**Night vision binocular for helicopter crews**

**Who and why**
- Crews fly at night with both hands busy. They need a helmet-worn binocular that shows the dark scene at natural size and fits any face in seconds, with gloves on.

**Targets**
- Field at least 35°, unit power, eye relief at least 20 mm.
- Each eye set separately, for eye distances of 52 to 72 mm.
- Fore-and-aft setting at least 24 mm; tilt at least 8° in all.
- Focus from infinity to 0.5 m; eyepieces from +1 to −5 dioptres.
- Optical axes parallel within 1°.
- Mass at most 550 g. At most 145 wide, 100 high and 125 mm long in any setting.
- Survives 50 N from a careless hand on any control.
- −30 to +50 °C, damp air, no fogging inside.
- A monocular can be exchanged without cutting a wire.

**Must fit**
- Two bought 18 mm image intensifiers, 36.7 mm across and 31 long.
- The helmet mount in service, which holds cells and switch (2.0 to 3.4 V). It grips a barrel 18.6 mm across and 34.6 long by a sprung 6 mm ball at each end: 39.6 mm over the balls, 20 to 55 N each at rest.
- The mount's 2 mm ridge locates the barrel in use and stowed, 58° above its forward line in one case and 90° further back in the other. Its contacts touch the barrel's front and rear, 1.5 mm below the axis, in use only. Stowing must cut the power.
- In a crash the binocular must leave the mount at 60 to 80 N.

**Business**
- 2,000 a year.
- Works cost at most €1,200 without the intensifiers.
- We are a small optical instrument maker. Our drilling stops at 14 diameters from the chuck, and few of our fitters are trained to align optics.

The designer's answer:

**What the hand and the crash do**

Two loads size the structure. A crash pulls forward with up to 80 N before the mount lets go. A careless hand puts 50 N on a focus ring, far in front of whatever carries the monocular, and that is the harder case. The controls also have to hold their settings without being locked, because a pilot has no hand free for clamps.

**Optics set the length**

Unit power needs equal focal lengths in front and behind. On an image 17.8 mm across, 26.5 mm gives 2·atan(8.9/26.5) = 37° before distortion, and the lens set stretches that to 40°. The objective is an f/1.2 double Gauss of six elements, and the eyepiece has four. Fewer elements would be lighter, since the glass weighs 92 g in all, but they would blur the edge of the field. I keep the glass and look for mass elsewhere.

**Two monoculars under one shelf**

A central hinge is the simple way to set eye distance. With 38 mm arms, moving each eye from 26 to 36 mm off centre changes its height by 27.7 − 12.2 = 15.5 mm. Barrel, shelf and monoculars already take about 90 of the 100 mm allowed, so the hinge loses.

Instead, each monocular hangs from a carriage that runs sideways in a shelf 104 mm long and 15.8 high. A screw moves the carriage and a 3 mm rod keeps it from turning. Each axis travels from 25.5 to 38 mm off the middle.

**Tilt without another hinge**

Tilting the whole shelf would need a further plate and pivot, and the mass budget has no room for them. The span screws already carry the carriages, so I run them in bores 1.8 mm off the centre of one long shaft. Turning this shaft 36° each way lifts or lowers the screws by 1.8·sin 36° = 1.06 mm. The rods lie 12.2 mm behind them at that point, so both monoculars rock 5° each way.

A wave washer brakes the shaft: 35 N × 6.5 mm × 0.15 × 2 faces is about 70 N mm, or 4 N at the lever.

**Screws that are quick but stay put**

Span and fore-aft share one thread: 3.96 mm across, square, two starts, 2.4 mm lead. The fore-aft travel of 27 mm takes 11 turns; a single start of the same pitch would take 22. The price is a lead angle of about 12°, which can run back when greased. A 1 mm O-ring squeezed into a 0.8 mm gap therefore brakes each screw and takes up its end play. The span knobs drive through a rubber disc and slip at the stops.

With 50 N on the front of a focus ring's lobes, 47.6 mm ahead of the rod, the screw sees 50 × 47.6/12.2 = 195 N and the rod 145 N. Spread along the carriage at mid-span, that bends the screw's 3.15 mm core to about 390 MPa. Hardened 420 stainless, with a yield of 600 MPa, carries it; soft stainless would not. The rod's worst case is a push on the rim of a dioptre ring, 31.4 mm behind it: 50 × (31.4 + 12.2)/12.2 = 179 N. Spread along the bush, that bends the rod, of the same steel, to about 440 MPa.

**Current across moving joints**

Flexing leads would have to be cut or unsoldered to exchange a monocular. Bowed spring wipers on gold-plated tracks carry the current instead, across both the span and the fore-aft travel. Every soldered lead stays on one body. The same springs press the carriages and the dovetail against their seats. Two contacts on the mounting barrel feed both tubes in parallel, and they part when the binocular swings up.

**Keeping the inside dry**

Each housing is PPS-GF40, which takes up almost no water and has about 60% of aluminium's density. Its wall is about 2 mm round the tube. Threads and seats are turned after moulding, so they lie in line. Greased 1.5 mm O-rings, squeezed 12%, seal the turning lens cells and hold their settings. Each monocular is filled with dry nitrogen through a small screw port.

**Alignment by turning one ring**

Shimming would tie up the trained fitters. Each eyepiece stands 0.4 mm off its mount's axis, so turning the mount carries the image round a circle of 0.4/26.5 rad = 0.86°. The pair can take up 1.7°. A lock ring then jams the mount, and thread locker secures both.

**Making 2,000 a year at the price**

The cost aim decides for mouldings over milled aluminium in the shelf, slide, carriages, housings and barrel plug. It also decides that one carriage serves both sides and one brass nut serves all three screws. The frame and slide are PBT-GF30, which keeps its size in damp. Mouldings need draft and even walls near 2 mm; bores, threads, seats, dovetail and forks are cut afterwards.

Lens barrels, eyepiece mounts, focus rings and dioptre rings are turned from AZ31B magnesium, to save mass. It costs more than aluminium, and it needs a sealed finish against damp: hard anodising with its pores filled with black resin. Thread locker, or the O-ring at the nitrogen port, keeps damp from the threads of the steel screws in it. Its swarf burns, so that must be kept dry and smothered with sand, never water.

The other rings, the spacers and the knobs are turned from 6061 and anodised. The tilt lever is laser-cut sheet. Wipers and tracks are stamped and plated. The 14-diameter drilling limit caps the depth of the small bores in shelf and tilt shaft, which are drilled from both ends.

Intensifiers, glass, O-rings, balls, clips, fixing screws and the wave washer are bought.

**Order of assembly**

1. Bond tracks and nut into the frame. Press the lever on the tilt shaft, push the shaft through and set its brake.
2. Stack the lenses in their barrels. Screw each eyepiece into its mount.
3. Fit contacts and carriage to each housing, then the tube, eyepiece and objective.
4. Put each monocular in its bay. Add guide rod, span screw, clips and knob.
5. Build the plug with balls and spring, screw it to the slide, and run the slide on the dovetail. Fit thumbwheel and screw.
6. Set infinity and dioptre zero, align, lock, and fill with nitrogen.

**Check against the brief**

*Mass: not yet shown.* The estimate is 538 g, only 12 g under the limit, so a full set of pieces must be weighed before release. With all turned barrels, mounts and rings in aluminium it would be 597 g, 47 g over. The ten-element optics are the main reason, and I chose image quality. Magnesium is a third lighter, so at least 3 × 47 = 141 g of that aluminium has to give way to it. The lens barrels, eyepiece mounts, focus rings and dioptre rings would weigh 176 g in aluminium; magnesium saves 176/3 = 59 g on them, and 597 − 59 = 538 g.

*Size: met.* It is 128 mm wide, and about 90 high and 112 long at full tilt with the focus cells out.

*Settings: met.* Eye distance runs from 51 to 76 mm, fore-aft 27 mm, tilt just under 10°. Focus at 0.5 m needs 26.5²/473.5 = 1.5 mm, and at least 1.7 mm is there beyond infinity. The eyepiece moves 1.5 mm out and 4.4 mm in, at 0.7 mm a dioptre: +2 to −6. *Setting in seconds with gloves on: to be tested;* the whole fore-aft travel takes 11 turns of an 11.6 mm wheel.

*Field: met,* at 37° or more. *Unit power: met,* with 26.5 mm of focal length at both ends. *Eye relief: to be tested;* the lenses are laid out for 25 mm.

*Parallel axes: to be tested.* The adjustment covers 1.7°, but the tilt shaft is a thin blade between its journals. It can twist and leave one monocular slightly behind the other.

*Careless hand: to be tested.* Screw and rod stay below yield. A push on a focus ring overrides the tilt brake until the lever meets its stop. 50 N at the lever tip puts 50 × 17/8.2 = 104 N on the frame's 3.2 × 1 mm peg, about 32 MPa. The screws that hold each housing to its carriage clamp with up to 300 N under 4 mm heads: 34 MPa on PPS. Peg, screws and the rods' end walls, at 24 MPa, all exceed the 15 MPa I normally allow on plastics, and no wider screw head fits. That stays open. At room temperature PBT-GF30 breaks at about 130 MPa and PPS-GF40 at about 180, which leaves the peg 130/32 = 4 times its load, the end walls 130/24 = 5 times and the plastic under the screws 180/34 = 5 times. Heat and lasting load eat into that, so these places need more bearing area, or the makers' data must justify a higher limit. Still to be checked are 50 N on lever, rings, span knobs and thumbwheel at +50 °C, and whether the screws keep their clamp as the plastic creeps. The thumbwheel has no slipping disc: what 50 × 5.8 = 290 N mm on it does to the fore-aft stops must be worked out.

*Climate and fogging: to be tested.* At the ends of tolerance I estimate the cell seals' squeeze at 5 to 17%, and the drag rings' at 5 to 37%. The magnesium's finish must also last in damp air where hands and set screws wear it.

*Tubes: fit met,* with 0.1 mm of play in a 36.8 mm bore. They are listed at 2.7 V; their maker must confirm the mount's 2.0 to 3.4 V. *Mount: fit and ball force met,* at 39.6 mm over the balls and about 38 N. *Release at 60 to 80 N: to be tested,* because it also depends on the mount's pits.

*Power cut when stowed: met,* as the 90° swing carries the barrel's contacts away from the mount's. *Exchange without cutting a wire: met.* Span screw and guide rod come out, and the wipers lift off their tracks.

*Cost: not costed.* The shared carriage, the shared nut and the mouldings serve it; the magnesium works against it. Pieces and hours have yet to be priced against the €1,200.

design.py (build123d, millimetres) builds the pieces and their assembly, and ends with product, the parts list, where each made piece names the folder of its shop programs. Its other words: bodies: what moves as one, the first standing still; joins: how the copies of a body hold; joints: a tree, each at 0 in the pose drawn; holds_by: the pair that keeps a setting, or hand, or load; flexible: thin and springy; stops: copies that meet at the end of a range; loops: pins that close a linkage; couples: gears, screws, belts and cables; springs: their two ends; cables: drawn only; order: each copy with the way it comes from, and how far; show: about six seconds of the product at work; stands: false if it is held, hung or bolted down; mounted: what a wall, door or bench holds; bends: pressed aside as the other moves; yearly: how many are made in a year; spec: the ratings, loads, sizes and flows of such a product. Part 1 of 3:

FILE: design.py
"""Aviator's night vision binocular, standing on its eyepieces: z is the line of sight, -y is up when it is worn."""
import math

from build123d import *


DRAFT = 0.75
SLOPE = math.tan(math.radians(DRAFT))
BREAK = 0.3  # broken edges
PLAY, COATED, ROOM = 0.05, 0.08, 0.15  # play of running fits, of hard-anodised ones, and in moulded holes; it comes off the shaft
MIN, MID, MAX = Align.MIN, Align.CENTER, Align.MAX

# ---- Settings
SPAN_MIN, SPAN_MAX = 25.5, 38  # travel of one optical axis, from the middle
AXIS_X = (-36, 38)  # left and right monocular, as set
LOBE_TURN = (-47, -57)  # focus rings, as set
STOP_TURN = -250  # stop rings' lugs: the inner stop lies 0.1 past infinity
FORE, AFT = 9, 18  # travel of the shelf from where it is set
FOCUS_SET = 0.9  # objectives, from infinity
DIOPTER_IN, DIOPTER_OUT, DIOPTER_STEP = 4.4, 1.5, 0.7  # eyepieces' travel to -6 and +2 diopters, and for one diopter

# ---- Lead screws for eye span and fore-aft: a square thread of two starts in a brass nut
SCREW_D, SCREW_CORE, SCREW_LEAD, SCREW_STARTS, SCREW_GROOVE = 3.96, 3.15, 2.4, 2, 0.6
NUT_D, NUT_L, NUT_BORE, NUT_ROOT, NUT_GROOVE, NUT_SEAT = 5.1, 5, 3.35, 4.15, 0.7, 5.2  # the nut only drives: its thread clears the screw by 0.1 all round
DRAG_BORE, DRAG_GAP = 4, 0.8  # a squeezed O-ring takes up each screw's end play and keeps its setting

# ---- Sliding contacts: bowed wipers carry the current across both travels, and seat carriages and dovetail with 1.5 N each
# Wipers and tracks are plated with hard gold over nickel, and run in contact grease
WIPER_W, WIPER_T, WIPER_H, WIPER_R, WIPER_SLOPE, WIPER_FREE = 2.8, 0.2, 1.6, 3, 7.8, 10  # free, it is 0.9 higher; its ends slide as it flattens
WIPER_LEG = (WIPER_H - WIPER_T - WIPER_R * (1 - math.cos(math.radians(WIPER_SLOPE)))) / math.sin(math.radians(WIPER_SLOPE))
SLIT_W, SLIT_L, SOLDER_AT = 0.3, 15.6, 0.5  # a slit parts the bow into two fingers that spring on their own; leads are soldered beside it
STUD_AT, STUD_D, STUD_H, NOTCH_L = 9.6, 1, 0.9, 1.6  # a notch in each end straddles a moulded stud
TRACK_L, TRACK_W, TRACK_T, TRACK_SUNK = 32, 2, 0.4, 0.2  # both fingers stay on it at full tilt
SPAN_WIPERS, SPAN_TRACK_X, SPAN_TRACK_BACK = (46.3, 49.7), 30.5, 0.3  # z of minus and plus; tilting draws the wipers back
RAIL_WIPER_X, RAIL_WIPER_Z, SLIDE_TRACK_X = 8, 53, 7.8  # the slide's tracks clear the plug's screws

# ---- Frame; origin in the middle of its top front edge
SHELF_Y, SHELF_Z = -32.2, 65
SHELF_L, SHELF_H, SHELF_D, WALL = 104, 15.8, 24, 2
ARCH_R = 22.4
TICKS = (51, 55, 60, 65, 72)  # eye spans
TICK_L, TICK_DEEP = 2, 0.25
PANEL_W, PANEL_DEEP = 12.4, 0.15
RAIL_ROOT, RAIL_W, RAIL_H, RAIL_ANGLE = 21.7, 25.2, 3.4, 60  # dovetail
RAIL_FLARE = 1 / math.tan(math.radians(RAIL_ANGLE))
RELIEF_W, RELIEF_H = 19.2, 1.7  # hollow between the dovetail's flanks, where two wipers lie
SCOOP_R, SCOOP_DEEP, SCOOP_WALL = 9.3, 1.5, 1.2  # room for the thumbwheel
BAY_MID, BAY_IN, BAY_OUT = 10.9, 13.5, 50  # faces of the journals
RIB_BACK, RIB_CLEAR, RIB_H = 0.2, 0.3, 14.2  # partitions and end walls stand back from the journals
PIVOT_Y, PIVOT_Z, JOURNAL = 8, -8.5, 10  # bores for the eccentric
ROD_Z, ROD_D, ROD_X, ROD_L = -19.2, 3, 51.8, 42.4  # guide rods; origin on the outer end
ROD_CLIP_D, ROD_CLIP_T, ROD_CLIPS = 1.9, 0.5, (BAY_IN + 0.55, BAY_MID + 0.1)  # DIN 6799 clips on both sides of the partition
ROD = [(ROD_D - 0.03, 0), (ROD_D - 0.03, ROD_L - 0.4), (ROD_D - 0.8, ROD_L)]
ROD_GROOVES = [(ROD_CLIP_D, ROD_X - x, ROD_X - x + ROD_CLIP_T + 0.05) for x in ROD_CLIPS]
LUG_W, LUG_L, LUG_Z, LUG_TOP, LUG_BORE = 7.6, 6, -16.5, 3.4, 4.2  # holds the nut of the fore-aft screw
LEAD_Z, LEAD_HOLE, RAIL_LEAD_Z = -15.6, 1.8, -18  # way of the leads
PEG_D, PEG_H, PEG_R, PEG_TURN = 3.2, 1, 8.2, 32  # tilt stop; it is low, so that the drill's chuck comes close at the rod's bores

# ---- Tilt and eye span
THROW, SWING = 1.8, 36  # the lever's 36 degrees each way tilt the monoculars by 5
BLADE_TURN, BLADE_GAP = 80, 3.7  # blade's place round the shaft, and its face from the screw's axis
BLADE_FACE = BLADE_GAP - THROW * math.cos(math.radians(BLADE_TURN))
OFFSET = Vector(-THROW, 0).rotate(Axis.Z, BLADE_TURN)
LEVER_T, LEVER_BORE, LEVER_HUB, LEVER_FAN = 2, 10.5, 6.45, 8.8
LEVER_L, LEVER_W, LEVER_TURN, TOOTH_TURN = 17, 4, -24, 98
PEG_PLAY = 0.3  # between the lever's laser-cut notch and the moulded peg
WAVE_OD, WAVE_BORE, WAVE_T, WAVE_H, SHIM_T = 16, 10.2, 0.2, 0.73, 0.2  # the brake nut is set to this height, 35 N, whatever the frame's length
END, HEAD_D, LEVER_SEAT = 55, 12, LEVER_BORE + 0.06  # the lever is pressed on a straight knurl against the head
SEAT_KNURL = 0.2  # its roots stand 0.12 above the journal, so the knurling wheel overhangs the journal without touching it
BRAKE_X, BRAKE_T, BRAKE_PITCH, BRAKE_HOLE, BRAKE_HOLE_R = SHELF_L / 2 + SHIM_T + WAVE_H, 2, 0.5, 1.2, 6.6  # M10 x 0.5, for a pin spanner
BRAKE_NUT = [(WAVE_OD, 0), (WAVE_OD, BRAKE_T - BREAK), (WAVE_OD - 2 * BREAK, BRAKE_T)]
LEVER_X, JOURNALS_FROM, JOURNALS_TO = -SHELF_L / 2 - LEVER_T, -SHELF_L / 2 - 0.1, SHELF_L / 2 + SHIM_T
ECCENTRIC = [(HEAD_D - 2 * BREAK, -END), (HEAD_D, BREAK - END), (HEAD_D, LEVER_X), (LEVER_SEAT, LEVER_X), (LEVER_SEAT, JOURNALS_FROM - BREAK),
             (LEVER_BORE - 0.1, JOURNALS_FROM), (JOURNAL, JOURNALS_FROM), (JOURNAL, END - 0.2), (JOURNAL - 0.4, END)]
BAYS = [(-BAY_OUT, -BAY_IN), (-BAY_MID, BAY_MID), (BAY_IN, BAY_OUT)]
OUTER_BORE, INNER_BORE = 4.1, 3.2  # the inner one is reamed through the outer, and its stem passes the nut and an M3 washer
WASHER_T, CLIP_D, CLIP_T, CLIP_W = 0.5, 2.3, 0.6, 0.65  # ISO 7089 M3 washer, DIN 6799 clip and its groove
COLLAR_X, COLLAR_D, COLLAR_L = END + DRAG_GAP, 8, 1  # span screw; origin on the collar's inner face
KNOB_BORE, KNOB_SEAT, KNOB_M, KNOB_TAP = 5, 4.2, 2.5, 5.4
SPAN_CLIP = BAY_MID - WASHER_T - COLLAR_X - CLIP_T  # the drag ring draws the groove's flank toward the tip against the clip
SPAN_TIP, SPAN_FROM, SPAN_TO, SPAN_END = SPAN_CLIP - 1, BAY_IN + 0.5 - COLLAR_X, BAY_OUT - 2 - COLLAR_X, COLLAR_L + KNOB_SEAT
SPAN_SCREW = [(INNER_BORE - 0.45, SPAN_TIP), (INNER_BORE - COATED, SPAN_TIP + 0.2), (INNER_BORE - COATED, SPAN_FROM), (SCREW_D, SPAN_FROM),
              (SCREW_D, SPAN_TO + 2), (OUTER_BORE - COATED, SPAN_TO + 2.2), (OUTER_BORE - COATED, 0), (COLLAR_D, 0), (COLLAR_D, COLLAR_L),
              (KNOB_BORE - PLAY, COLLAR_L), (KNOB_BORE - PLAY, SPAN_END - 0.2), (KNOB_BORE - 0.45, SPAN_END)]
SPAN_GROOVES = [(CLIP_D, SPAN_CLIP, SPAN_CLIP + CLIP_W), (SCREW_CORE - 0.1, SPAN_TO, SPAN_TO + 2)]
KNOB_D, KNOB_L, KNOB_CONE, KNOB_FLOOR, KNOB_CUP = 15, 7.4, 2.3, 3, 11.5
KNOB_TEETH, KNURL = 52, 0.3  # straight knurl
KNOB = [(COLLAR_D + 1, 0), (KNOB_D, KNOB_CONE), (KNOB_D, KNOB_L - 0.4), (KNOB_D - 0.8, KNOB_L)]
KNOB_IN = [(KNOB_BORE, 0), (KNOB_BORE, KNOB_FLOOR), (KNOB_CUP, KNOB_FLOOR), (KNOB_CUP, KNOB_L)]
DISC_D, DISC_T, CAP_D, CAP_T, CAP_HOLE = 8, 1.5, 11, 1.5, 2.7  # the cap squeezes the disc (60 Shore A) by 0.3: it slips at about 0.1 N m
CAP = [(CAP_D, 0), (CAP_D, CAP_T - BREAK), (CAP_D - 2 * BREAK, CAP_T)]

# ---- Carriage; origin on the span screw's axis
SCREW_Y, SCREW_Z = SHELF_Y + PIVOT_Y, SHELF_Z + PIVOT_Z + THROW
CARRIAGE_W = 24
INDEX_W, INDEX_Z, BOSS_R, BOSS_BORE = 17.2, 4.2, 3.4, 4  # the reamed bore rides on the screw's crests
SEAT_STOCK = 0.2  # the nut's seat is moulded small, and reamed in line with the bore
SADDLE_R, SADDLE_REAR, GLUE = 22.3, -14.2, 0.05
FORK_X, FORK_W, FORK_H, FORK_FRONT, FORK_SLOT, FORK_FLOOR = 7.6, 5.8, 4.2, -7.2, 4.5, -9.8
BUSH_BORE, BUSH_RIM, BUSH_NECK, BUSH_END = 3, 5, FORK_X + FORK_W / 2 + 0.05, 11.3  # slides on the rod and lies in both forks
BUSH, BUSH_GROOVES = [(BUSH_RIM, -BUSH_END), (BUSH_RIM, BUSH_END)], [(FORK_SLOT - PLAY, -BUSH_NECK, BUSH_NECK)]
KEY_D, KEY_Z, KEY_TIP = 2, 59, -17.2  # keys the tube
POST_X, POST_Z, POST_D, POST_Y, LEDGE_T, LEDGE_W = 9.5, 52.7, 4, -21.2, 1.5, 6  # two screws draw the saddle onto posts of the housing; glue only seals it
POST_SCREW, POST_SCREW_L, POST_HEAD, POST_HEAD_H, POST_PILOT, POST_DEEP = 2, 5, 4, 0.5, 1.7, 4  # low pan heads bear flat on the ledges, under the swing of the eccentric's blade

# ---- Slide; origin in the middle of its top rear edge
SLIDE_Y, SLIDE_Z = -38, 28
SLIDE_W, SLIDE_H, SLIDE_L, SLIDE_EDGE = 31.4, 5, 50.2, 0.6
SLIDE_TICKS, SLIDE_TICK_Z, SLIDE_TICK_STEP = 7, 3.6, 5.4
WEB, CHANNEL_W, CHANNEL_L = 2.3, 22.4, 47.2
WAY_W = RAIL_ROOT + 2 * RAIL_FLARE * (SHELF_Y - SLIDE_Y - WEB) + 2 * PLAY  # dovetail way at its floor
WAY_L, WAY_R, SLOT_W = 48.8, 3, 8.4
FEED_Y, FEED_BORE = -36.8, 3  # fore-aft screw
BEARING_R, BEARING_BORE, BEARING_Z, BEARING_L = 3, 3.1, SHELF_Z + LUG_Z + LUG_L / 2 + FORE - SLIDE_Z, 3.5
SLIDE_TRACK_Z, SLIDE_LEAD_HOLE = RAIL_WIPER_Z + (FORE - AFT) / 2, 1.4
WHEEL_D, WHEEL_L, WHEEL_KNURL, WHEEL_CUP, WHEEL_PLAY = 11.6, 6.2, 4.4, 8.4, 0.2
WHEEL_Z = SLIDE_Z + BEARING_Z + BEARING_L + WHEEL_PLAY
WHEEL = [(WHEEL_D - 2 * BREAK, 0), (WHEEL_D, BREAK), (WHEEL_D, WHEEL_KNURL), (WHEEL_D - 0.4, WHEEL_KNURL + 0.2), (WHEEL_D - 0.4, WHEEL_L)]
WHEEL_SEAT, WHEEL_SEAT_L = 6.4, DRAG_GAP - WHEEL_PLAY  # for the drag ring
WHEEL_IN = [(WHEEL_SEAT, 0), (WHEEL_SEAT, WHEEL_SEAT_L), (FEED_BORE, WHEEL_SEAT_L), (FEED_BORE, WHEEL_KNURL), (WHEEL_CUP, WHEEL_KNURL), (WHEEL_CUP, WHEEL_L)]
WHEEL_TEETH = 40  # straight knurl
FEED_Z = SHELF_Z + LUG_Z - LUG_L / 2 - AFT  # the screw's origin: its clip's front face, which is the rear stop
FEED_THREAD, FEED_END = FORE + AFT + LUG_L - 0.3, WHEEL_Z + WHEEL_KNURL - FEED_Z
FEED_SCREW = [(FEED_BORE - 0.45, -1.8), (FEED_BORE - PLAY, -1.6), (FEED_BORE - PLAY, 0), (SCREW_D, 0), (SCREW_D, FEED_THREAD), (FEED_BORE - PLAY, FEED_THREAD),
              (FEED_BORE - PLAY, FEED_END - 0.2), (FEED_BORE - 0.45, FEED_END)]
FEED_GROOVES = [(CLIP_D, -CLIP_W, 0)]
CROSS_PIN, CROSS_PIN_L = 1, 10  # ISO 8752 spring pin through thumbwheel and screw

# ---- Plug; origin in the middle of its barrel. It mates with the ball pits, latch ridge and contacts of the aviator's helmet mount,
# which holds the cells and the switch
PLUG_Y, PLUG_Z = -53.5, 43.5
PLUG_R, PLUG_L, PLUG_EDGE = 9.3, 34.6, 0.8
BASE = SLIDE_Y - PLUG_Y
FOOT_W, FOOT_WALL = 29, 2
FOOT = [(BASE, 16.9), (12.6, 16.7), (8.6, 11), (8.2, 0), (8.8, -13.2), (BASE, -13.5)]  # (y, z)
FOOT_IN = [(BASE, 15), (13.3, 14.9), (10.7, 10.6), (10.4, 5), (7.5, 3.6), (7.5, -3.6), (10.4, -5), (10.8, -11.4), (BASE, -11.5)]
PLINTH_Y, PLINTH_H, PLINTH_D = 8.4, 2.4, 13
LATCH_TURN, STOW, LATCH_W, LATCH_DEEP = 58, 90, 2, 1.2
CROSS_W, CROSS_R, CROSS_DEEP = 2, 15.6, 1.6
FIX_X, FIX_Z, FIX_BOSS, FIX_PILOT, FIX_DEEP = 10.9, 7.5, 4.6, 1.8, 6.4  # four countersunk screws, over the dovetail's flanks
FIX_SCREW, FIX_SCREW_L, FIX_HEAD, FIX_SUNK = 2.2, 8, 3.8, 0.1
DOOR_W, DOOR_H = 8.4, 2.5  # lets the lug pass
PLUG_CORE, PLUG_BORE, SLEEVE_M, SLEEVE_TAP = 9.9, 10, 11, 7  # M11 x 1
BALL_D, SLEEVE_D, SLEEVE_RIM, SLEEVE_L, SLEEVE_BORE, LIP_D, LIP_T = 6, 11.8, 0.9, 15, 6.1, 5.6, 0.3
SLEEVE_THREAD, SLEEVE_TAIL = 6, 7.7
SPANNER_R, SPANNER_D, SPANNER_DEEP = 4.1, 1, 0.8  # two holes for a pin spanner
SLEEVE = [(SLEEVE_TAIL - 0.4, -SLEEVE_L), (SLEEVE_TAIL, 0.2 - SLEEVE_L), (SLEEVE_TAIL, -SLEEVE_THREAD), (SLEEVE_M - 1.4, -SLEEVE_THREAD),
          (SLEEVE_M, 0.7 - SLEEVE_THREAD), (SLEEVE_M, 0), (SLEEVE_D, 0), (SLEEVE_D, 0.4), (SLEEVE_D - 2.4, SLEEVE_RIM)]
SLEEVE_IN = [(SLEEVE_BORE, -SLEEVE_L), (SLEEVE_BORE, SLEEVE_RIM - LIP_T - 0.15), (LIP_D, SLEEVE_RIM - LIP_T), (LIP_D, SLEEVE_RIM)]
SLEEVE_GROOVES = [(SLEEVE_M - 1.3, -1.6, 0)]
BALL_X = PLUG_L / 2 + SLEEVE_RIM - LIP_T - math.sqrt(BALL_D**2 - LIP_D**2) / 2
BALL_STROKE = 1.6
SPRING_D, SPRING_WIRE, SPRING_COILS, SPRING_FREE = 5.8, 1.1, 18, 34.5  # one spring presses both balls with 38 N
SPRING_L = 2 * BALL_X - math.sqrt(BALL_D**2 - (SPRING_D - 2 * SPRING_WIRE) ** 2)
CONTACT_Y, CONTACT_Z, CONTACT_HOLE, CONTACT_HEAD, CONTACT_T, CONTACT_L, CONTACT_BORE = 1.5, 8.6, 2, 2.5, 0.8, 3.5, 1
CONTACT = [(CONTACT_HOLE - 0.4, -CONTACT_L), (CONTACT_HOLE - ROOM, 0.4 - CONTACT_L), (CONTACT_HOLE - ROOM, 0), (CONTACT_HEAD - ROOM, 0), (CONTACT_HEAD - ROOM, CONTACT_T)]

# ---- Monocular. Turned pieces are lists of (diameter, z) from their rear face; grooves are (diameter, from, to)
TUBE_D, TUBE_L, TUBE_Z = 36.7, 31, 35  # 18 mm image intensifier of the 10160 format
FACE_D, FACE_DEEP, SCREEN_R, SCREEN_DEEP = 20, 0.75, 40, 1.5  # its flat cathode lies behind 5.5 of glass; its fibre screen is hollow
TUBE_PAD_Y, TUBE_PAD_L, TUBE_NOTCH_L = -17.9, 12, 9
CORD, GLAND_W, SQUEEZED = 1, 1.5, 0.8  # still O-rings
CELL_CORD, CELL_GLAND_W, GLAND, SEAL_BORE = 1.5, 2, 28, 30.65  # the lens cells turn in greased O-rings of 50 Shore A, squeezed 12%
LAND, FOCUS_M, FOCUS_PITCH = SEAL_BORE - COATED, 30, 2
CLEAR, LENS_PLAY, RING_M, RING_PITCH, RING_T = 22, 0.04, 27, 0.5, 2.5
NOTCH_W, NOTCH_DEEP = 1.5, 0.8

# Lens surfaces toward the tube: radius (+ if its centre lies that way), distance to the next, polished diameter, and the diameter and glass of what follows.
# Both sets have f 26.5 and lay 40 degrees on 17.8 mm, so that their distortions cancel.
OBJECTIVE = [  # double Gauss, f/1.2, for 680 to 870 nm; rms spot 0.01 mm in the middle, 0.035 at the edge
    (29.4, 3.1, 24, 24, "N-SF66"), (161, 0.3, 22.4),
    (12.7, 5.9, 20.2, 20.2, "N-LASF44"), (1100, 1.2, 20.2, 21, "N-SF66"), (8.4, 5.2, 13),
    (-19, 1.2, 13, 21, "N-SF10"), (11.3, 5.2, 15.5, 15.5, "N-LASF44"), (-23.3, 2.6, 15.5),
    (18.3, 4.8, 21, 21, "N-SF57"), (94, 5.5, 19.6)]
EYEPIECE = [  # for 25 mm of eye relief; rms spot 0.01 mm in the middle, 0.02 at the edge
    (56, 4, 26, 26, "N-LASF44"), (-58, 0.3, 26),
    (24.4, 6, 26, 26, "N-BK7"), (-65, 1.2, 26, 26, "N-SF66"), (41, 9.1, 24.4),
    (42, 4, 26, 26, "N-SF5"), (-91, 11, 26)]
FRONT_D, INNER_D, INNER_CLEAR, APERTURE, EYE_D, EYE_CLEAR = 24, 21, 19.4, 12.4, 26, 24.4


def sag(radius, d):
    """Height of a lens's crown over its circle of diameter d."""
    return radius * (1 - math.sqrt(1 - (d / 2 / radius) ** 2))


def depth(surfaces, k, d=0):
    """How far surface k lies behind the first crown, at diameter d."""
    return sum(row[1] for row in surfaces[:k]) + (sag(surfaces[k][0], min(d, surfaces[k][2])) if d else 0)


OBJECTIVE_Z = TUBE_Z + TUBE_L - FACE_DEEP + depth(OBJECTIVE, len(OBJECTIVE)) + FOCUS_SET  # outer crowns
EYEPIECE_Z = TUBE_Z + SCREEN_DEEP - depth(EYEPIECE, len(EYEPIECE))
FRONT_SPACER_L = depth(OBJECTIVE, 2, INNER_CLEAR) - depth(OBJECTIVE, 1, FRONT_D)
APERTURE_L = depth(OBJECTIVE, 5, INNER_D) - depth(OBJECTIVE, 4, INNER_D)
SPACER_L = depth(OBJECTIVE, 8, INNER_CLEAR) - depth(OBJECTIVE, 6, INNER_D)
EYE_SPACER_L, FIELD_SPACER_L = [depth(EYEPIECE, k + 1, EYE_CLEAR) - depth(EYEPIECE, k, EYE_CLEAR) for k in (1, 4)]
FRONT_SPACER = [(FRONT_D, 0), (FRONT_D, FRONT_SPACER_L)], [(INNER_CLEAR, 0), (INNER_CLEAR, 0.4), (OBJECTIVE[1][2], FRONT_SPACER_L)]
APERTURE_RING, OBJECTIVE_SPACER, EYE_SPACER, EYEPIECE_SPACER = [
    ([(d, 0), (d, length)], [(bore, 0), (bore, length)])
    for d, bore, length in ((INNER_D, APERTURE, APERTURE_L), (INNER_D, INNER_CLEAR, SPACER_L), (EYE_D, EYE_CLEAR, EYE_SPACER_L), (EYE_D, EYE_CLEAR, FIELD_SPACER_L))]

HOUSING_Z, HOUSING_L, HOUSING_D, SHOULDER, NOSE_D = 30, 59, 40.3, 38, 33.4
BACK_D, BACK_L, BACK_M, BACK_PITCH, BACK_END = 41, 3.6, 42, 0.75, 10  # seal land and thread for the eyepiece mount
TUBE_BORE, TUBE_RING_M, TUBE_RING_T, TUBE_RING_BORE, TUBE_NUT = 36.8, 38, 3, 34, 5.5

TUBE_SEAT, NUT_END = TUBE_Z + TUBE_L - HOUSING_Z, 49.2
VENT_D, NUT_START = 34.4, TUBE_SEAT + 0.4  # the nitrogen passes the seat by this step and the tube's notch
WAIST_D = HOUSING_D + 2 * SLOPE * (SHOULDER - BACK_END)
HOUSING = [(BACK_D - 0.6, 0), (BACK_D, 0.6), (BACK_D, BACK_L), (BACK_M, BACK_L + 0.5), (BACK_M, BACK_END), (WAIST_D, BACK_END),
           (HOUSING_D, SHOULDER), (NOSE_D, SHOULDER), (NOSE_D, HOUSING_L - BREAK), (NOSE_D - 2 * BREAK, HOUSING_L)]

HOUSING_IN = [(TUBE_RING_M, 0), (TUBE_RING_M, TUBE_NUT + 1.3), (TUBE_BORE, TUBE_NUT + 1.3), (TUBE_BORE, TUBE_SEAT), (VENT_D, TUBE_SEAT), (VENT_D, NUT_START),
              (FOCUS_M, NUT_START), (FOCUS_M, NUT_END), (SEAL_BORE, NUT_END), (SEAL_BORE, HOUSING_L - 0.8), (SEAL_BORE + 0.6, HOUSING_L)]
HOUSING_RELIEFS = [(TUBE_RING_M + 0.2, TUBE_NUT, TUBE_NUT + 1.3)]
TUBE_RING = [(TUBE_RING_M - 1, 0), (TUBE_RING_M, 0.5), (TUBE_RING_M, TUBE_RING_T - 0.5), (TUBE_RING_M - 1, TUBE_RING_T)]
LEAF_X, LEAF_Y, LEAF_Z = 3.2, -19.7, 49.9  # leaf contacts
LEAF_W, LEAF_T, LEAF_R, LEAF_TAIL, LEAF_FOOT, LEAF_ARM, LEAF_DIP = 1.8, 0.2, 0.6, 1.6, 2.6, 7.2, 18.5  # drawn 0.5 into the tube's pad, which it presses with 0.5 N
WINDOW_W, SEAT_Z, WINDOW_Z, WINDOW_END = 2.6, 49.3, 53.5, 59.1  # centres of the slots' ends
POTTING_L = 1.9  # epoxy buries each tail with its solder joint, and seals its hole

STOP_RING_Z, STOP_RING_L, STOP_RING_D, STOP_NECK = HOUSING_Z + SHOULDER, 8, 41.2, 37.6
STOP_R, STOP_W, STOP_Z, STOP_ROOT = 21.6, 3, 5.6, 1.5  # lug
STOP_RING = [(STOP_RING_D - 2 * BREAK, 0), (STOP_RING_D, BREAK), (STOP_RING_D, 2), (STOP_NECK, 4), (STOP_NECK, STOP_RING_L)]
STOP_RING_IN = [(NOSE_D + 0.7, 0), (NOSE_D + 0.1, BREAK), (NOSE_D + 0.1, STOP_RING_L)]

BARREL_Z, BARREL_L, BARREL_D, BARREL_FRONT, HUB_BORE, HUB_Z = 70, 37, 36, 25, 32, 20.8
BARREL_THREAD, BARREL_LAND, BARREL_SEAL, BARREL_LAND_END, BARREL_WAIST = 7, 11.5, 13, 16.5, 23.4
BARREL_SEAT, BARREL_CELL, BARREL_NUT, BARREL_STEP, MOUTH = OBJECTIVE_Z - depth(OBJECTIVE, 9, INNER_D) - BARREL_Z, 22.6, 29.2, 31.5, 30.2
BARREL = [(FOCUS_M - 2.6, 0), (FOCUS_M, 1.3), (FOCUS_M, BARREL_LAND), (LAND, BARREL_LAND), (LAND, HUB_Z), (HUB_BORE - PLAY, HUB_Z + 0.4),
          (HUB_BORE - PLAY, BARREL_FRONT), (BARREL_D, BARREL_FRONT), (BARREL_D, BARREL_L - 1.3), (BARREL_D - 3, BARREL_L)]
BARREL_IN = [(OBJECTIVE[9][2], 0), (OBJECTIVE[9][2], BARREL_SEAT), (INNER_D + LENS_PLAY, BARREL_SEAT), (INNER_D + LENS_PLAY, BARREL_CELL), (FRONT_D + LENS_PLAY, BARREL_CELL),
             (FRONT_D + LENS_PLAY, BARREL_NUT - 1), (RING_M, BARREL_NUT - 1), (RING_M, BARREL_STEP),
             (RING_M + 1, BARREL_STEP), (RING_M + 1, BARREL_STEP + 1), (MOUTH, BARREL_STEP + 1), (MOUTH, BARREL_L)]
BARREL_GROOVES = [(BARREL_WAIST, BARREL_THREAD, BARREL_LAND), (GLAND, BARREL_SEAL, BARREL_SEAL + CELL_GLAND_W), (BARREL_WAIST, BARREL_LAND_END, HUB_Z)]
BARREL_RELIEFS = [(RING_M + 0.2, BARREL_NUT - 1, BARREL_NUT)]
GLARE_GROOVES = [(MOUTH + 0.5, z, z + 0.4) for z in (34.4, 35.2, 36)]
LENS_RING = [(RING_M - 0.6, 0), (RING_M, BREAK), (RING_M, RING_T - BREAK), (RING_M - 0.6, RING_T)]
LENS_RING_IN = [(CLEAR, 0), (CLEAR, 0.4), (CLEAR + 2, RING_T)]
FIELD_RING_IN = [(EYE_CLEAR, 0), (EYE_CLEAR, RING_T)]

FOCUS_L, FOCUS_D, SKIRT_BORE, SKIRT_L = 17.5, 39.4, 36, 13.2
FOCUS_Z = BARREL_Z + BARREL_FRONT - FOCUS_L
FOCUS_RING = [(FOCUS_D, 0), (FOCUS_D, FOCUS_L - 1), (BARREL_D + 0.4, FOCUS_L)]
FOCUS_RING_IN = [(SKIRT_BORE, 0), (SKIRT_BORE, SKIRT_L), (HUB_BORE, SKIRT_L), (HUB_BORE, FOCUS_L - BREAK), (HUB_BORE + 2 * BREAK, FOCUS_L)]
LOBES, LOBE_R, LOBE_W, LOBE_L = 4, 23, 9.2, 15
LOBE_ROOT = 2.1  # round where the cutter runs
LOBE_HOLE_R, LOBE_M, LOBE_TAP, LOBE_DRILL, MARK_R, MARK_ANGLE = 20.6, 3, 4, 6, 20.7, 60
PIN_SEAT_D, PIN_SEAT_Z, PIN_L, PIN_OUT = 4, 11, 16, 3.4  # the stop screw's tip meets the stop ring's lug after 343 degrees
LOCK_Z, LOCK_TURN = 15.4, 25  # two set screws hold the ring on the barrel once infinity is found

MOUNT_Z, MOUNT_L, MOUNT_D, MOUNT_RIM_D, MOUNT_RIM_L = 10, 27.5, 44.6, 46.4, 4
ECCENTRICITY = 0.4  # of the eyepiece in its mount: turning both mounts collimates the channels by up to 1.7 degrees
LOCK_RING_D, LOCK_RING_T = 44.4, 2.2  # jams the mount as collimated; locker is then wicked into both their primed threads
LOCK_RING = [(LOCK_RING_D, 0), (LOCK_RING_D, LOCK_RING_T - BREAK), (LOCK_RING_D - 2 * BREAK, LOCK_RING_T)]
HELIX_D, HELIX_CORE, HELIX_LEAD, HELIX_STARTS, HELIX_GROOVE = 30.4, 29.2, 6.4, 4, 0.8  # the eyepiece's helicoid: all diopters in 332 degrees
HELIX_ROOT, MOUNT_GROOVE = HELIX_D + 0.1, 0.9  # its nut in the mount
SLEEVE_OD, MOUNT_WEB, MOUNT_NUT, MOUNT_NUT_END, MOUNT_WELL, MOUNT_FLOOR = 33.2, 15.7, 11.5, 17, 38, 19.6
MOUNT_SEAL, MOUNT_RELIEF, MOUNT_THREAD = 20.9, 23, 24.2
CATCH_R, CATCH_W, CATCH_Z, CATCH_ROOT = 19.8, 6, 5, 2  # the keeper screw clamps nothing: it meets one flank of this lug or the other
MOUNT = [(MOUNT_D - 2 * BREAK, MOUNT_WEB), (MOUNT_D, MOUNT_WEB + BREAK), (MOUNT_D, MOUNT_L - MOUNT_RIM_L), (MOUNT_RIM_D, MOUNT_L - MOUNT_RIM_L + 0.6),
         (MOUNT_RIM_D, MOUNT_L - 0.6), (MOUNT_RIM_D - 1.2, MOUNT_L)]
MOUNT_IN = [(MOUNT_WELL, MOUNT_NUT_END), (MOUNT_WELL, MOUNT_FLOOR), (BACK_D + 0.1, MOUNT_FLOOR), (BACK_D + 0.1, MOUNT_RELIEF), (BACK_M, MOUNT_RELIEF), (BACK_M, MOUNT_L)]
MOUNT_RELIEFS = [(BACK_D + 2 * SQUEEZED, MOUNT_SEAL, MOUNT_SEAL + GLAND_W), (BACK_M + 0.2, MOUNT_RELIEF, MOUNT_THREAD)]
MOUNT_SLEEVE = [(SLEEVE_OD - 2 * BREAK, 0), (SLEEVE_OD, BREAK), (SLEEVE_OD, MOUNT_WEB)]
MOUNT_SLEEVE_IN = [(SEAL_BORE + 0.6, 0), (SEAL_BORE, 0.6), (SEAL_BORE, MOUNT_NUT), (HELIX_CORE + 0.1, MOUNT_NUT), (HELIX_CORE + 0.1, MOUNT_NUT_END)]
PURGE_Z, PURGE_TURN, PURGE_SINK, PURGE_CORD = 18.1, 140, 3.6, 0.6  # nitrogen port

OCULAR_L, OCULAR_LAND, OCULAR_THREAD, OCULAR_SEAL, OCULAR_NUT = 28, 16.4, 20.2, 13.4, 25.1  # eyepiece barrel
OCULAR_SEAT = EYEPIECE_Z + depth(EYEPIECE, 0, EYE_CLEAR)
OCULAR = [(LAND - 2 * BREAK, 0), (LAND, BREAK), (LAND, OCULAR_LAND), (HELIX_D, OCULAR_LAND), (HELIX_D, OCULAR_L)]
OCULAR_IN = [(EYE_CLEAR + 3, 0), (EYE_CLEAR, OCULAR_SEAT - 0.6), (EYE_CLEAR, OCULAR_SEAT), (EYE_D + LENS_PLAY, OCULAR_SEAT), (EYE_D + LENS_PLAY, OCULAR_NUT - 0.8),
             (RING_M, OCULAR_NUT - 0.8), (RING_M, OCULAR_L)]
OCULAR_RELIEFS = [(RING_M + 0.1, OCULAR_NUT - 0.8, OCULAR_NUT)]

SET_M, KEEP_M, KEEP_L, KEEP_R, KEEP_Z = 2, 3, 4, 22.2, 16.7  # set screws and purge screw; keeper screw
DIOPTER_D, DIOPTER_L, DIOPTER_HUB, DIOPTER_HUB_D, DIOPTER_BORE, DIOPTER_KNURL = 45, 19.1, 3.5, 36.4, 40.2, 14.4
DIOPTER_Z = MOUNT_Z - DIOPTER_IN - 0.6 - DIOPTER_HUB  # 0.6 to spare, for setting the zero
DIOPTER_RING = [(DIOPTER_HUB_D - 2 * BREAK, 0), (DIOPTER_HUB_D, BREAK), (DIOPTER_HUB_D, 4.6), (DIOPTER_BORE + 1.8, 7.6),
                (DIOPTER_BORE + 1.8, DIOPTER_KNURL - 0.6), (DIOPTER_D, DIOPTER_KNURL), (DIOPTER_D, DIOPTER_L - BREAK), (DIOPTER_D - 2 * BREAK, DIOPTER_L)]
DIOPTER_RING_IN = [(SEAL_BORE, 0), (SEAL_BORE, DIOPTER_HUB), (SLEEVE_OD + 0.8, DIOPTER_HUB), (SLEEVE_OD + 0.8, 4.9), (DIOPTER_BORE, 8.2), (DIOPTER_BORE, DIOPTER_L)]
SET_SEAT = LAND - 0.6  # the ring's set screws stand in a groove
OCULAR_GROOVES = [(SET_SEAT, DIOPTER_Z + DIOPTER_HUB / 2 - 1, DIOPTER_Z + DIOPTER_HUB / 2 + 1), (GLAND, OCULAR_SEAL, OCULAR_SEAL + CELL_GLAND_W),
                  (HELIX_CORE - 0.2, OCULAR_LAND, OCULAR_THREAD)]
CATCH_GAP = math.degrees(math.asin((CATCH_W + KEEP_M) / 2 / (KEEP_R - KEEP_L + 0.5)))
KEEP_TURN = CATCH_GAP + 360 * DIOPTER_OUT / HELIX_LEAD  # from the lug, as set
DIOPTER_TICKS = [360 * k * DIOPTER_STEP / HELIX_LEAD for k in range(-6, 3)]  # read against an index on the mount


# ---- Shapes that several pieces share
def straight(d, start, end):
    return [(d, start), (d, end)]


def turned(outside, inside=None, grooves=(), reliefs=()):
    """A round body from its outside and inside corners, with grooves outside and reliefs inside."""
    inside = inside or straight(0, outside[0][1], outside[-1][1])
    with BuildPart() as body:
        with BuildSketch(Plane.XZ):
            Polygon(*[(d / 2, z) for d, z in outside + inside[::-1]], align=None)
            for side, cuts in ((MIN, grooves), (MAX, reliefs)):
                for d, start, end in cuts:
                    with Locations((d / 2, start)):
                        Rectangle(10, end - start, align=(side, MIN), mode=Mode.SUBTRACT)
        revolve(axis=Axis.Z)
    return body.part


def drafted(x, y, z, width, length, height):
    """A block that stands at (x, y, z) and narrows toward -y."""
    with BuildPart() as block:
        with BuildSketch(Plane.XZ.offset(-y)):
            with Locations((x, z)):
                Rectangle(width, length)
        extrude(amount=height, taper=DRAFT)
    return block.part


def radial(turn, radius, z):
    """A place on a round piece whose z points outward."""
    return Rot(0, 0, turn) * Pos(radius, 0, z) * Rot(0, 90, 0)


def vee(deep, angle=90):
    """Section of a tick or a knurl's groove."""
    wide = deep * math.tan(math.radians(angle / 2))
    with BuildSketch() as groove:
        Polygon((wide, 0), (0, deep), (-wide, 0), (0, -deep), align=None)
    return groove.sketch


def serrated(body, d, teeth, groove, length):
    with BuildPart() as piece:
        add(body)
        with BuildSketch():
            with PolarLocations(d / 2, teeth, 180 / teeth):
                add(groove, rotation=90)
        extrude(amount=length, mode=Mode.SUBTRACT)
    return piece.part


def threaded(body, floor, mouth, width, lead, starts, start, end):
    """Square right-hand grooves between two diameters, from z = start to end; one would cross the x axis at z = 0."""
    pitch = lead / starts
    with BuildPart() as turn:
        with BuildLine():
            Helix(lead, lead, floor / 2)
        with BuildSketch(Plane.XZ):
            with Locations(((floor + mouth) / 4, 0)):
                Rectangle(abs(mouth - floor) / 2, width)
        sweep(is_frenet=True)
    zone = turned(straight(60, start, end))
    with BuildPart() as piece:
        add(body)
        for k in range(math.floor(start / pitch) - starts, math.ceil(end / pitch) + 1):
            groove = Pos(0, 0, k * pitch) * turn.part & zone
            if groove:
                add(groove, mode=Mode.SUBTRACT)
    return piece.part


def lug_outline(neck, bore, radius, width, root):
    """A stop lug toward +x on a sleeve, with the cutter's round roots."""
    with BuildSketch() as lug:
        Rectangle(radius, width, align=(MIN, MID))
        Circle(radius, mode=Mode.INTERSECT)
        Circle(neck / 2)
        fillet([v for v in lug.vertices() if v.X < neck / 2 and abs(v.Y) > 1], root)
        Circle(bore / 2, mode=Mode.SUBTRACT)
    return lug.sketch


def tick(turn, radius, z):
    """A line engraved across a ring's face, from radius outward."""
    with BuildPart() as line:
        with BuildSketch(radial(turn, radius, z) * Rot(0, 0, 90)):
            add(vee(TICK_DEEP, MARK_ANGLE))
        extrude(amount=4)
    return line.part


# ---- Shelf
def arches():
    with BuildSketch() as cut:
        with Locations((0, -SHELF_Y)), GridLocations(SPAN_MIN + SPAN_MAX, 0, 2, 1):
            SlotCenterToCenter(SPAN_MAX - SPAN_MIN, 2 * ARCH_R)
    return cut.sketch


def frame_moulding():
    half, inside = SHELF_L / 2, SHELF_D - 2 * WALL
    with BuildPart() as frame:
        with BuildSketch():
            Rectangle(SHELF_L, SHELF_H, align=(MID, MIN))
            add(arches(), mode=Mode.SUBTRACT)
            Polygon(*[(x * (RAIL_W / 2 + SLOPE * y), y) for x, y in ((-1, 0), (-1, -RAIL_H), (1, -RAIL_H), (1, 0))], align=None)
        extrude(amount=-SHELF_D)
        split(bisect_by=Plane((0, SHELF_H, -SHELF_D), z_dir=(0, SLOPE, 1)))
        add(drafted(0, SHELF_H, -SHELF_D / 2, 2 * SHELF_L, inside, SHELF_H - WALL), mode=Mode.SUBTRACT)
        with BuildSketch(Plane.XY.offset(-WALL)):  # partitions, end walls, and the belly under the scoop
            lean = SLOPE * RIB_H
            Polygon((BAY_MID + RIB_CLEAR - lean, 0), (BAY_IN - RIB_BACK + lean, 0), (BAY_IN - RIB_BACK, RIB_H), (BAY_MID + RIB_CLEAR, RIB_H), align=None)
            Polygon((BAY_OUT + RIB_BACK - lean, 0), (half, 0), (half, RIB_H), (BAY_OUT + RIB_BACK, RIB_H), align=None)
            mirror(about=Plane.YZ)
            with Locations((0, SCOOP_DEEP - SCOOP_R)):
                Circle(SCOOP_R + SCOOP_WALL)
            Rectangle(SHELF_L, 2 * SHELF_H, align=(MID, MAX), mode=Mode.SUBTRACT)
        extrude(amount=-inside)
        with BuildSketch():
            with Locations((0, SCOOP_DEEP - SCOOP_R)):
                Circle(SCOOP_R)
            with Locations((0, -RELIEF_H)):
                Rectangle(RELIEF_W, RAIL_H, align=(MID, MAX))
        extrude(amount=-SHELF_D, mode=Mode.SUBTRACT)
        add(drafted(0, WALL, LUG_Z, LUG_W + 0.2, LUG_L + 0.15, WALL + SHELF_Y - FEED_Y + LUG_TOP))
        for side in (-1, 1):  # notches and holes for the leads, seats of the tracks, studs of the wipers
            add(drafted(side * (BAY_MID + BAY_IN) / 2, RIB_H, LEAD_Z, 4, LEAD_HOLE, RIB_H - WALL), mode=Mode.SUBTRACT)
            with Locations(Pos(side * RAIL_WIPER_X, 0, RAIL_LEAD_Z) * Rot(90, 0, 0)):
                Cylinder(LEAD_HOLE / 2, 3 * WALL, mode=Mode.SUBTRACT)
            with Locations(*[(side * SPAN_TRACK_X, WALL, z - SPAN_TRACK_BACK - SHELF_Z) for z in SPAN_WIPERS]):
                Box(TRACK_L + 0.2, 2 * TRACK_SUNK, TRACK_W + 0.1, mode=Mode.SUBTRACT)
            with Locations(*[Pos(side * RAIL_WIPER_X, -RELIEF_H, RAIL_WIPER_Z - SHELF_Z + z) * Rot(90, 0, 0) for z in (-STUD_AT, STUD_AT)]):
                Cylinder(STUD_D / 2, STUD_H, align=(MID, MID, MIN))
        with Locations(Pos(-half, PIVOT_Y, PIVOT_Z) * Rot(0, 90, PEG_TURN) * Pos(PEG_R, 0)):
            Cylinder(PEG_D / 2, PEG_H, align=(MID, MID, MAX))
        Box(PANEL_W, 2 * SHELF_H, 2 * PANEL_DEEP, mode=Mode.SUBTRACT)
        with BuildSketch(Plane.XZ.offset(SHELF_Y + ARCH_R + TICK_L)):
            with Locations(*[(side * span / 2, 0) for span in TICKS for side in (-1, 1)]):
                add(vee(TICK_DEEP))
        extrude(amount=-2 * TICK_L, mode=Mode.SUBTRACT)
    return frame.part


def make_frame():
    with BuildPart() as frame:
        add(frame_moulding())
        with BuildSketch():  # dovetail flanks
            Polygon((RAIL_ROOT / 2, 0), (RAIL_ROOT / 2 + RAIL_FLARE * RAIL_H, -RAIL_H), (RAIL_W, -RAIL_H), (RAIL_W, 0), align=None)
            mirror(about=Plane.YZ)
        extrude(amount=-SHELF_D, mode=Mode.SUBTRACT)
        with BuildSketch(Plane.YZ):
            with Locations((PIVOT_Y, PIVOT_Z)):
                Circle(JOURNAL / 2)
            with Locations((PIVOT_Y, ROD_Z)):
                Circle(ROD_D / 2)
        extrude(amount=SHELF_L / 2, both=True, mode=Mode.SUBTRACT)
        with Locations((0, FEED_Y - SHELF_Y, LUG_Z + LUG_L / 2 + 1)):
            CounterBoreHole(LUG_BORE / 2, NUT_SEAT / 2, NUT_L + 1)
    return frame.part


def make_guide_rod():
    return turned(ROD, grooves=ROD_GROOVES)


def make_eccentric():
    with BuildPart() as shaft:
        add(turned(ECCENTRIC, grooves=[(JOURNAL - COATED, JOURNALS_FROM, JOURNALS_TO)]))
        for start, end in BAYS:
            with Locations((BLADE_FACE, 0, start)):
                Box(JOURNAL, 2 * JOURNAL, end - start, align=(MAX, MID, MIN), mode=Mode.SUBTRACT)
        with Locations(OFFSET):
            Hole(INNER_BORE / 2)
        with Locations(*[(OFFSET.X, OFFSET.Y, side * END) for side in (-1, 1)]):
            Cylinder(OUTER_BORE / 2, 4 * (END - BAY_OUT), mode=Mode.SUBTRACT)
    return shaft.part


def make_tilt_lever():
    at = lambda radius, turn: Vector(radius, 0).rotate(Axis.Z, turn)
    with BuildPart() as lever:
        with BuildSketch():
            with BuildLine():
                fan = CenterArc((0, 0), LEVER_FAN, LEVER_TURN, TOOTH_TURN - LEVER_TURN)
                Polyline(fan @ 1, (0, 0), fan @ 0)
            make_face()
            Circle(LEVER_HUB)
            with Locations(at((LEVER_L - LEVER_W / 2) / 2, LEVER_TURN)):
                SlotCenterToCenter(LEVER_L - LEVER_W / 2, LEVER_W, rotation=LEVER_TURN)
            way = Edge.make_three_point_arc(*[at(PEG_R, PEG_TURN + k * (SWING - math.degrees(PEG_PLAY / PEG_R))) for k in (-1, 0, 1)])  # the peg runs in this notch
            SlotArc(way, PEG_D + 2 * PEG_PLAY, mode=Mode.SUBTRACT)
            Circle(LEVER_BORE / 2, mode=Mode.SUBTRACT)
        extrude(amount=LEVER_T)
    return lever.part

def make_brake_nut():
    with BuildPart() as nut:
        add(turned(BRAKE_NUT, straight(JOURNAL, 0, BRAKE_T)))
        with Locations((0, 0, BRAKE_T)), PolarLocations(BRAKE_HOLE_R, 2):
            Hole(BRAKE_HOLE / 2, BRAKE_T - 0.8)
    return nut.part

def lead_screw(blank, start, end):
    return threaded(blank, SCREW_CORE, SCREW_D + 0.4, SCREW_GROOVE, SCREW_LEAD, SCREW_STARTS, start - 0.2, end + 0.2)


def make_lead_nut():
    blank = turned(straight(NUT_D, 0, NUT_L), straight(NUT_BORE, 0, NUT_L))
    return threaded(blank, NUT_ROOT, NUT_BORE - 0.4, NUT_GROOVE, SCREW_LEAD, SCREW_STARTS, -0.2, NUT_L + 0.2)


def make_span_screw():
    with BuildPart() as screw:
        add(lead_screw(turned(SPAN_SCREW, grooves=SPAN_GROOVES), SPAN_FROM, SPAN_TO))
        with Locations((0, 0, SPAN_END)):
            Hole(KNOB_M / 2, KNOB_TAP)
            Hole(2.05 / 2, KNOB_TAP + 0.8)
    return screw.part


def make_span_knob():
    return serrated(turned(KNOB, KNOB_IN), KNOB_D, KNOB_TEETH, vee(KNURL), KNOB_L)


def make_traction_disc():
    return turned(straight(DISC_D, 0, DISC_T), straight(KNOB_BORE, 0, DISC_T))


def make_knob_cap():
    return turned(CAP, straight(CAP_HOLE, 0, CAP_T))


def saddle_seat():
    """The housing's drafted outside with its glue line, where the carriage lies on it."""
    d = lambda z: HOUSING_D + 2 * GLUE + 2 * SLOPE * (STOP_RING_Z - SCREW_Z - z)
    return Pos(0, -SCREW_Y) * turned([(d(z), z) for z in (-40, 30)])


def post_pockets():
    with BuildPart() as pockets:
        with BuildSketch(Plane.XZ.offset(SCREW_Y - POST_Y)):
            with Locations(*[(side * (POST_X + 2), POST_Z - SCREW_Z) for side in (-1, 1)]):
                SlotCenterToCenter(4, POST_D + 0.1)
        extrude(amount=-7, taper=-DRAFT)
    return pockets.part


def carriage_moulding():
    base = -SCREW_Y - 16  # below the saddle's edges
    with BuildPart() as carriage:
        add(drafted(0, base, (SADDLE_REAR + BOSS_R) / 2, 2 * CARRIAGE_W, BOSS_R - SADDLE_REAR, base))
        with Locations((0, -SCREW_Y)):
            Cylinder(SADDLE_R, 40, mode=Mode.INTERSECT)
        with BuildSketch(Plane.YZ):
            Circle(BOSS_R)
            Polygon((0, -BOSS_R), (base, -BOSS_R - SLOPE * base), (base, BOSS_R + SLOPE * base), (0, BOSS_R), align=None)
        extrude(amount=CARRIAGE_W, both=True)
        add(drafted(0, base, INDEX_Z / 2, INDEX_W, INDEX_Z, base))
        for side in (-1, 1):
            add(drafted(side * FORK_X, base, (SADDLE_REAR + FORK_FRONT) / 2, FORK_W, FORK_FRONT - SADDLE_REAR, base + FORK_H))
            add(drafted(side * 9, base, 0, 3, 3.4, base - BOSS_R), mode=Mode.SUBTRACT)  # cores out the wing
            add(drafted(side * CARRIAGE_W / 2, base, POST_Z - SCREW_Z, 2 * LEDGE_W, POST_D + 1.5, base + SCREW_Y - POST_Y + LEDGE_T))  # ledge for a screw
            with Locations(*[Pos(side * STUD_AT, -FORK_H, z - SCREW_Z) * Rot(90, 0, 0) for z in SPAN_WIPERS]):
                Cylinder(STUD_D / 2, STUD_H, align=(MID, MID, MIN))
        Box(CARRIAGE_W, 40, 40, mode=Mode.INTERSECT)
        add(saddle_seat(), mode=Mode.SUBTRACT)
        add(post_pockets(), mode=Mode.SUBTRACT)
        with Locations(*[Pos(side * POST_X, POST_Y - LEDGE_T - SCREW_Y, POST_Z - SCREW_Z) * Rot(90, 0, 0) for side in (-1, 1)]):
            Hole(POST_SCREW / 2 + 0.1, LEDGE_T)
            Cone(POST_HEAD / 2 + 0.1, POST_HEAD / 2 + 0.1 + SLOPE * base, base, align=(MID, MID, MIN), mode=Mode.SUBTRACT)  # the head's way past the fork
        with Locations(Pos(0, KEY_TIP - SCREW_Y, KEY_Z - SCREW_Z) * Rot(90, 0, 0)):
            Cylinder((KEY_D - ROOM) / 2, KEY_TIP + HOUSING_D / 2 + 1, align=(MID, MID, MIN))
        with Locations(*[Pos(side * LEAF_X, 0, SEAT_Z - SCREW_Z) * Rot(90, 0, 0) for side in (-1, 1)]):
            Hole(WINDOW_W / 2)  # for the leaf contacts' tails
        for turn in (0, 180):
            with Locations(radial(turn, CARRIAGE_W / 2, 0)):
                Cone(1.6, 1.6 - SLOPE * CARRIAGE_W / 2, CARRIAGE_W / 2, rotation=(180, 0, 0), align=(MID, MID, MIN), mode=Mode.SUBTRACT)
        with Locations(radial(0, CARRIAGE_W / 2, 0)):
            Hole(NUT_SEAT / 2 - SEAT_STOCK, NUT_L - SEAT_STOCK)
        with BuildSketch(Plane((0, base, INDEX_Z), x_dir=(1, 0, 0), z_dir=(0, -1, -SLOPE))):  # index mark
            add(vee(TICK_DEEP))
        extrude(amount=base + 1, mode=Mode.SUBTRACT)
    return carriage.part


def make_carriage():
    with BuildPart() as carriage:
        add(carriage_moulding())
        with Locations(Rot(0, 90, 0)):
            Hole(BOSS_BORE / 2)
        with Locations(radial(0, CARRIAGE_W / 2, 0)):
            Hole(NUT_SEAT / 2, NUT_L)
        with Locations((0, 0, FORK_FLOOR)):
            Box(CARRIAGE_W, FORK_SLOT, 10, align=(MID, MID, MAX), mode=Mode.SUBTRACT)
    return carriage.part


def make_fork_bush():
    return turned(BUSH, straight(BUSH_BORE, -BUSH_END, BUSH_END), BUSH_GROOVES)


def make_wiper():
    """Lies along y, with its ends on z = 0 and its crown up."""
    with BuildPart() as wiper:
        with BuildSketch(Plane.YZ):
            with BuildLine():
                crown = CenterArc((0, WIPER_H - WIPER_T - WIPER_R), WIPER_R + WIPER_T / 2, 90 - WIPER_SLOPE, 2 * WIPER_SLOPE)
                PolarLine(crown @ 0, WIPER_LEG, direction=-(crown % 0))
                leg = PolarLine(crown @ 1, WIPER_LEG, direction=crown % 1)
            trace(line_width=WIPER_T)
        extrude(amount=WIPER_W / 2, both=True)
        with Locations(*[Rot(0, 0, turn) * Pos(0, (leg @ 1).X, (leg @ 1).Y) * Rot(WIPER_SLOPE, 0, 0) for turn in (0, 180)]):
            Box(STUD_D + 0.1, 2 * NOTCH_L, 1, mode=Mode.SUBTRACT)
        with BuildSketch():
            SlotOverall(SLIT_L, SLIT_W, rotation=90)
        extrude(amount=WIPER_H, mode=Mode.SUBTRACT)
    return wiper.part


def make_track():
    with BuildPart() as track:
        Box(TRACK_L, TRACK_W, TRACK_T, align=(MID, MID, MIN))
    return track.part


# ---- Slide and plug
FIXES = [(x, z) for x in (-FIX_X, FIX_X) for z in (-FIX_Z, FIX_Z)]


def slide_moulding():
    axis = FEED_Y - SLIDE_Y
    with BuildPart() as slide:
        add(drafted(0, SLIDE_H, SLIDE_L / 2, SLIDE_W, SLIDE_L, SLIDE_H))
        fillet([e for e in slide.edges() if abs(e.center().Y - SLIDE_H / 2) < 0.1], SLIDE_EDGE)
        chamfer(slide.faces().sort_by(Axis.Y)[0].edges(), 0.4)
        for side in (-1, 1):
            with BuildSketch(Plane((side * (SLIDE_W / 2 + TICK_DEEP), SLIDE_H, 0), x_dir=(0, 0, 1), z_dir=(-side * SLOPE, -1, 0)).offset(-1)):
                with Locations(*[(SLIDE_TICK_Z + k * SLIDE_TICK_STEP, 0) for k in range(SLIDE_TICKS)]):
                    add(vee(2 * TICK_DEEP))
            extrude(amount=SLIDE_H + 2, mode=Mode.SUBTRACT)
        with BuildSketch(Plane.XZ.offset(-WEB)):
            RectangleRounded(CHANNEL_W, 2 * CHANNEL_L, 1.5)
        extrude(amount=-SLIDE_H, mode=Mode.SUBTRACT)
        with BuildSketch(Plane.XZ):
            Rectangle(SLOT_W, 2 * BEARING_Z)
            with Locations((0, BEARING_Z + BEARING_L)):
                Rectangle(WHEEL_D + 0.6, WHEEL_L + WHEEL_PLAY, align=(MID, MIN))
            with Locations((0, PLUG_Z - SLIDE_Z)), GridLocations(2 * RAIL_WIPER_X, 0, 2, 1):
                Circle(SLIDE_LEAD_HOLE / 2)
        extrude(amount=-WEB, mode=Mode.SUBTRACT)
        with Locations(*[(side * SLIDE_TRACK_X, WEB, SLIDE_TRACK_Z - SLIDE_Z) for side in (-1, 1)]):
            Box(TRACK_W + 0.1, 2 * TRACK_SUNK, TRACK_L + 0.2, mode=Mode.SUBTRACT)
        with Locations(*[Pos(x, WEB - FIX_SUNK, PLUG_Z - SLIDE_Z + z) * Rot(-90, 0, 0) for x, z in FIXES]):
            CounterSinkHole(FIX_SCREW / 2 + 0.1, FIX_HEAD / 2, WEB, 90)
            Cylinder(FIX_HEAD / 2 + 0.1, SLIDE_H, align=(MID, MID, MIN), mode=Mode.SUBTRACT)
        with Locations((0, axis, BEARING_Z)):
            Cylinder(BEARING_R, BEARING_L, align=(MID, MID, MIN))
    return slide.part


def make_slide():
    with BuildPart() as slide:
        add(slide_moulding())
        with BuildPart(mode=Mode.SUBTRACT):  # dovetail way, with the cutter's round corners at its closed end
            with BuildSketch(Plane.XZ.offset(-WEB)):
                RectangleRounded(WAY_W, 2 * WAY_L, WAY_R)
            extrude(amount=WEB - SLIDE_H, taper=90 - RAIL_ANGLE)
            Box(SLOT_W, 20, 2 * (BEARING_Z + BEARING_L + 1), mode=Mode.SUBTRACT)
        with Locations((0, FEED_Y - SLIDE_Y, BEARING_Z + BEARING_L)):
            Hole(BEARING_BORE / 2, BEARING_L)
    return slide.part
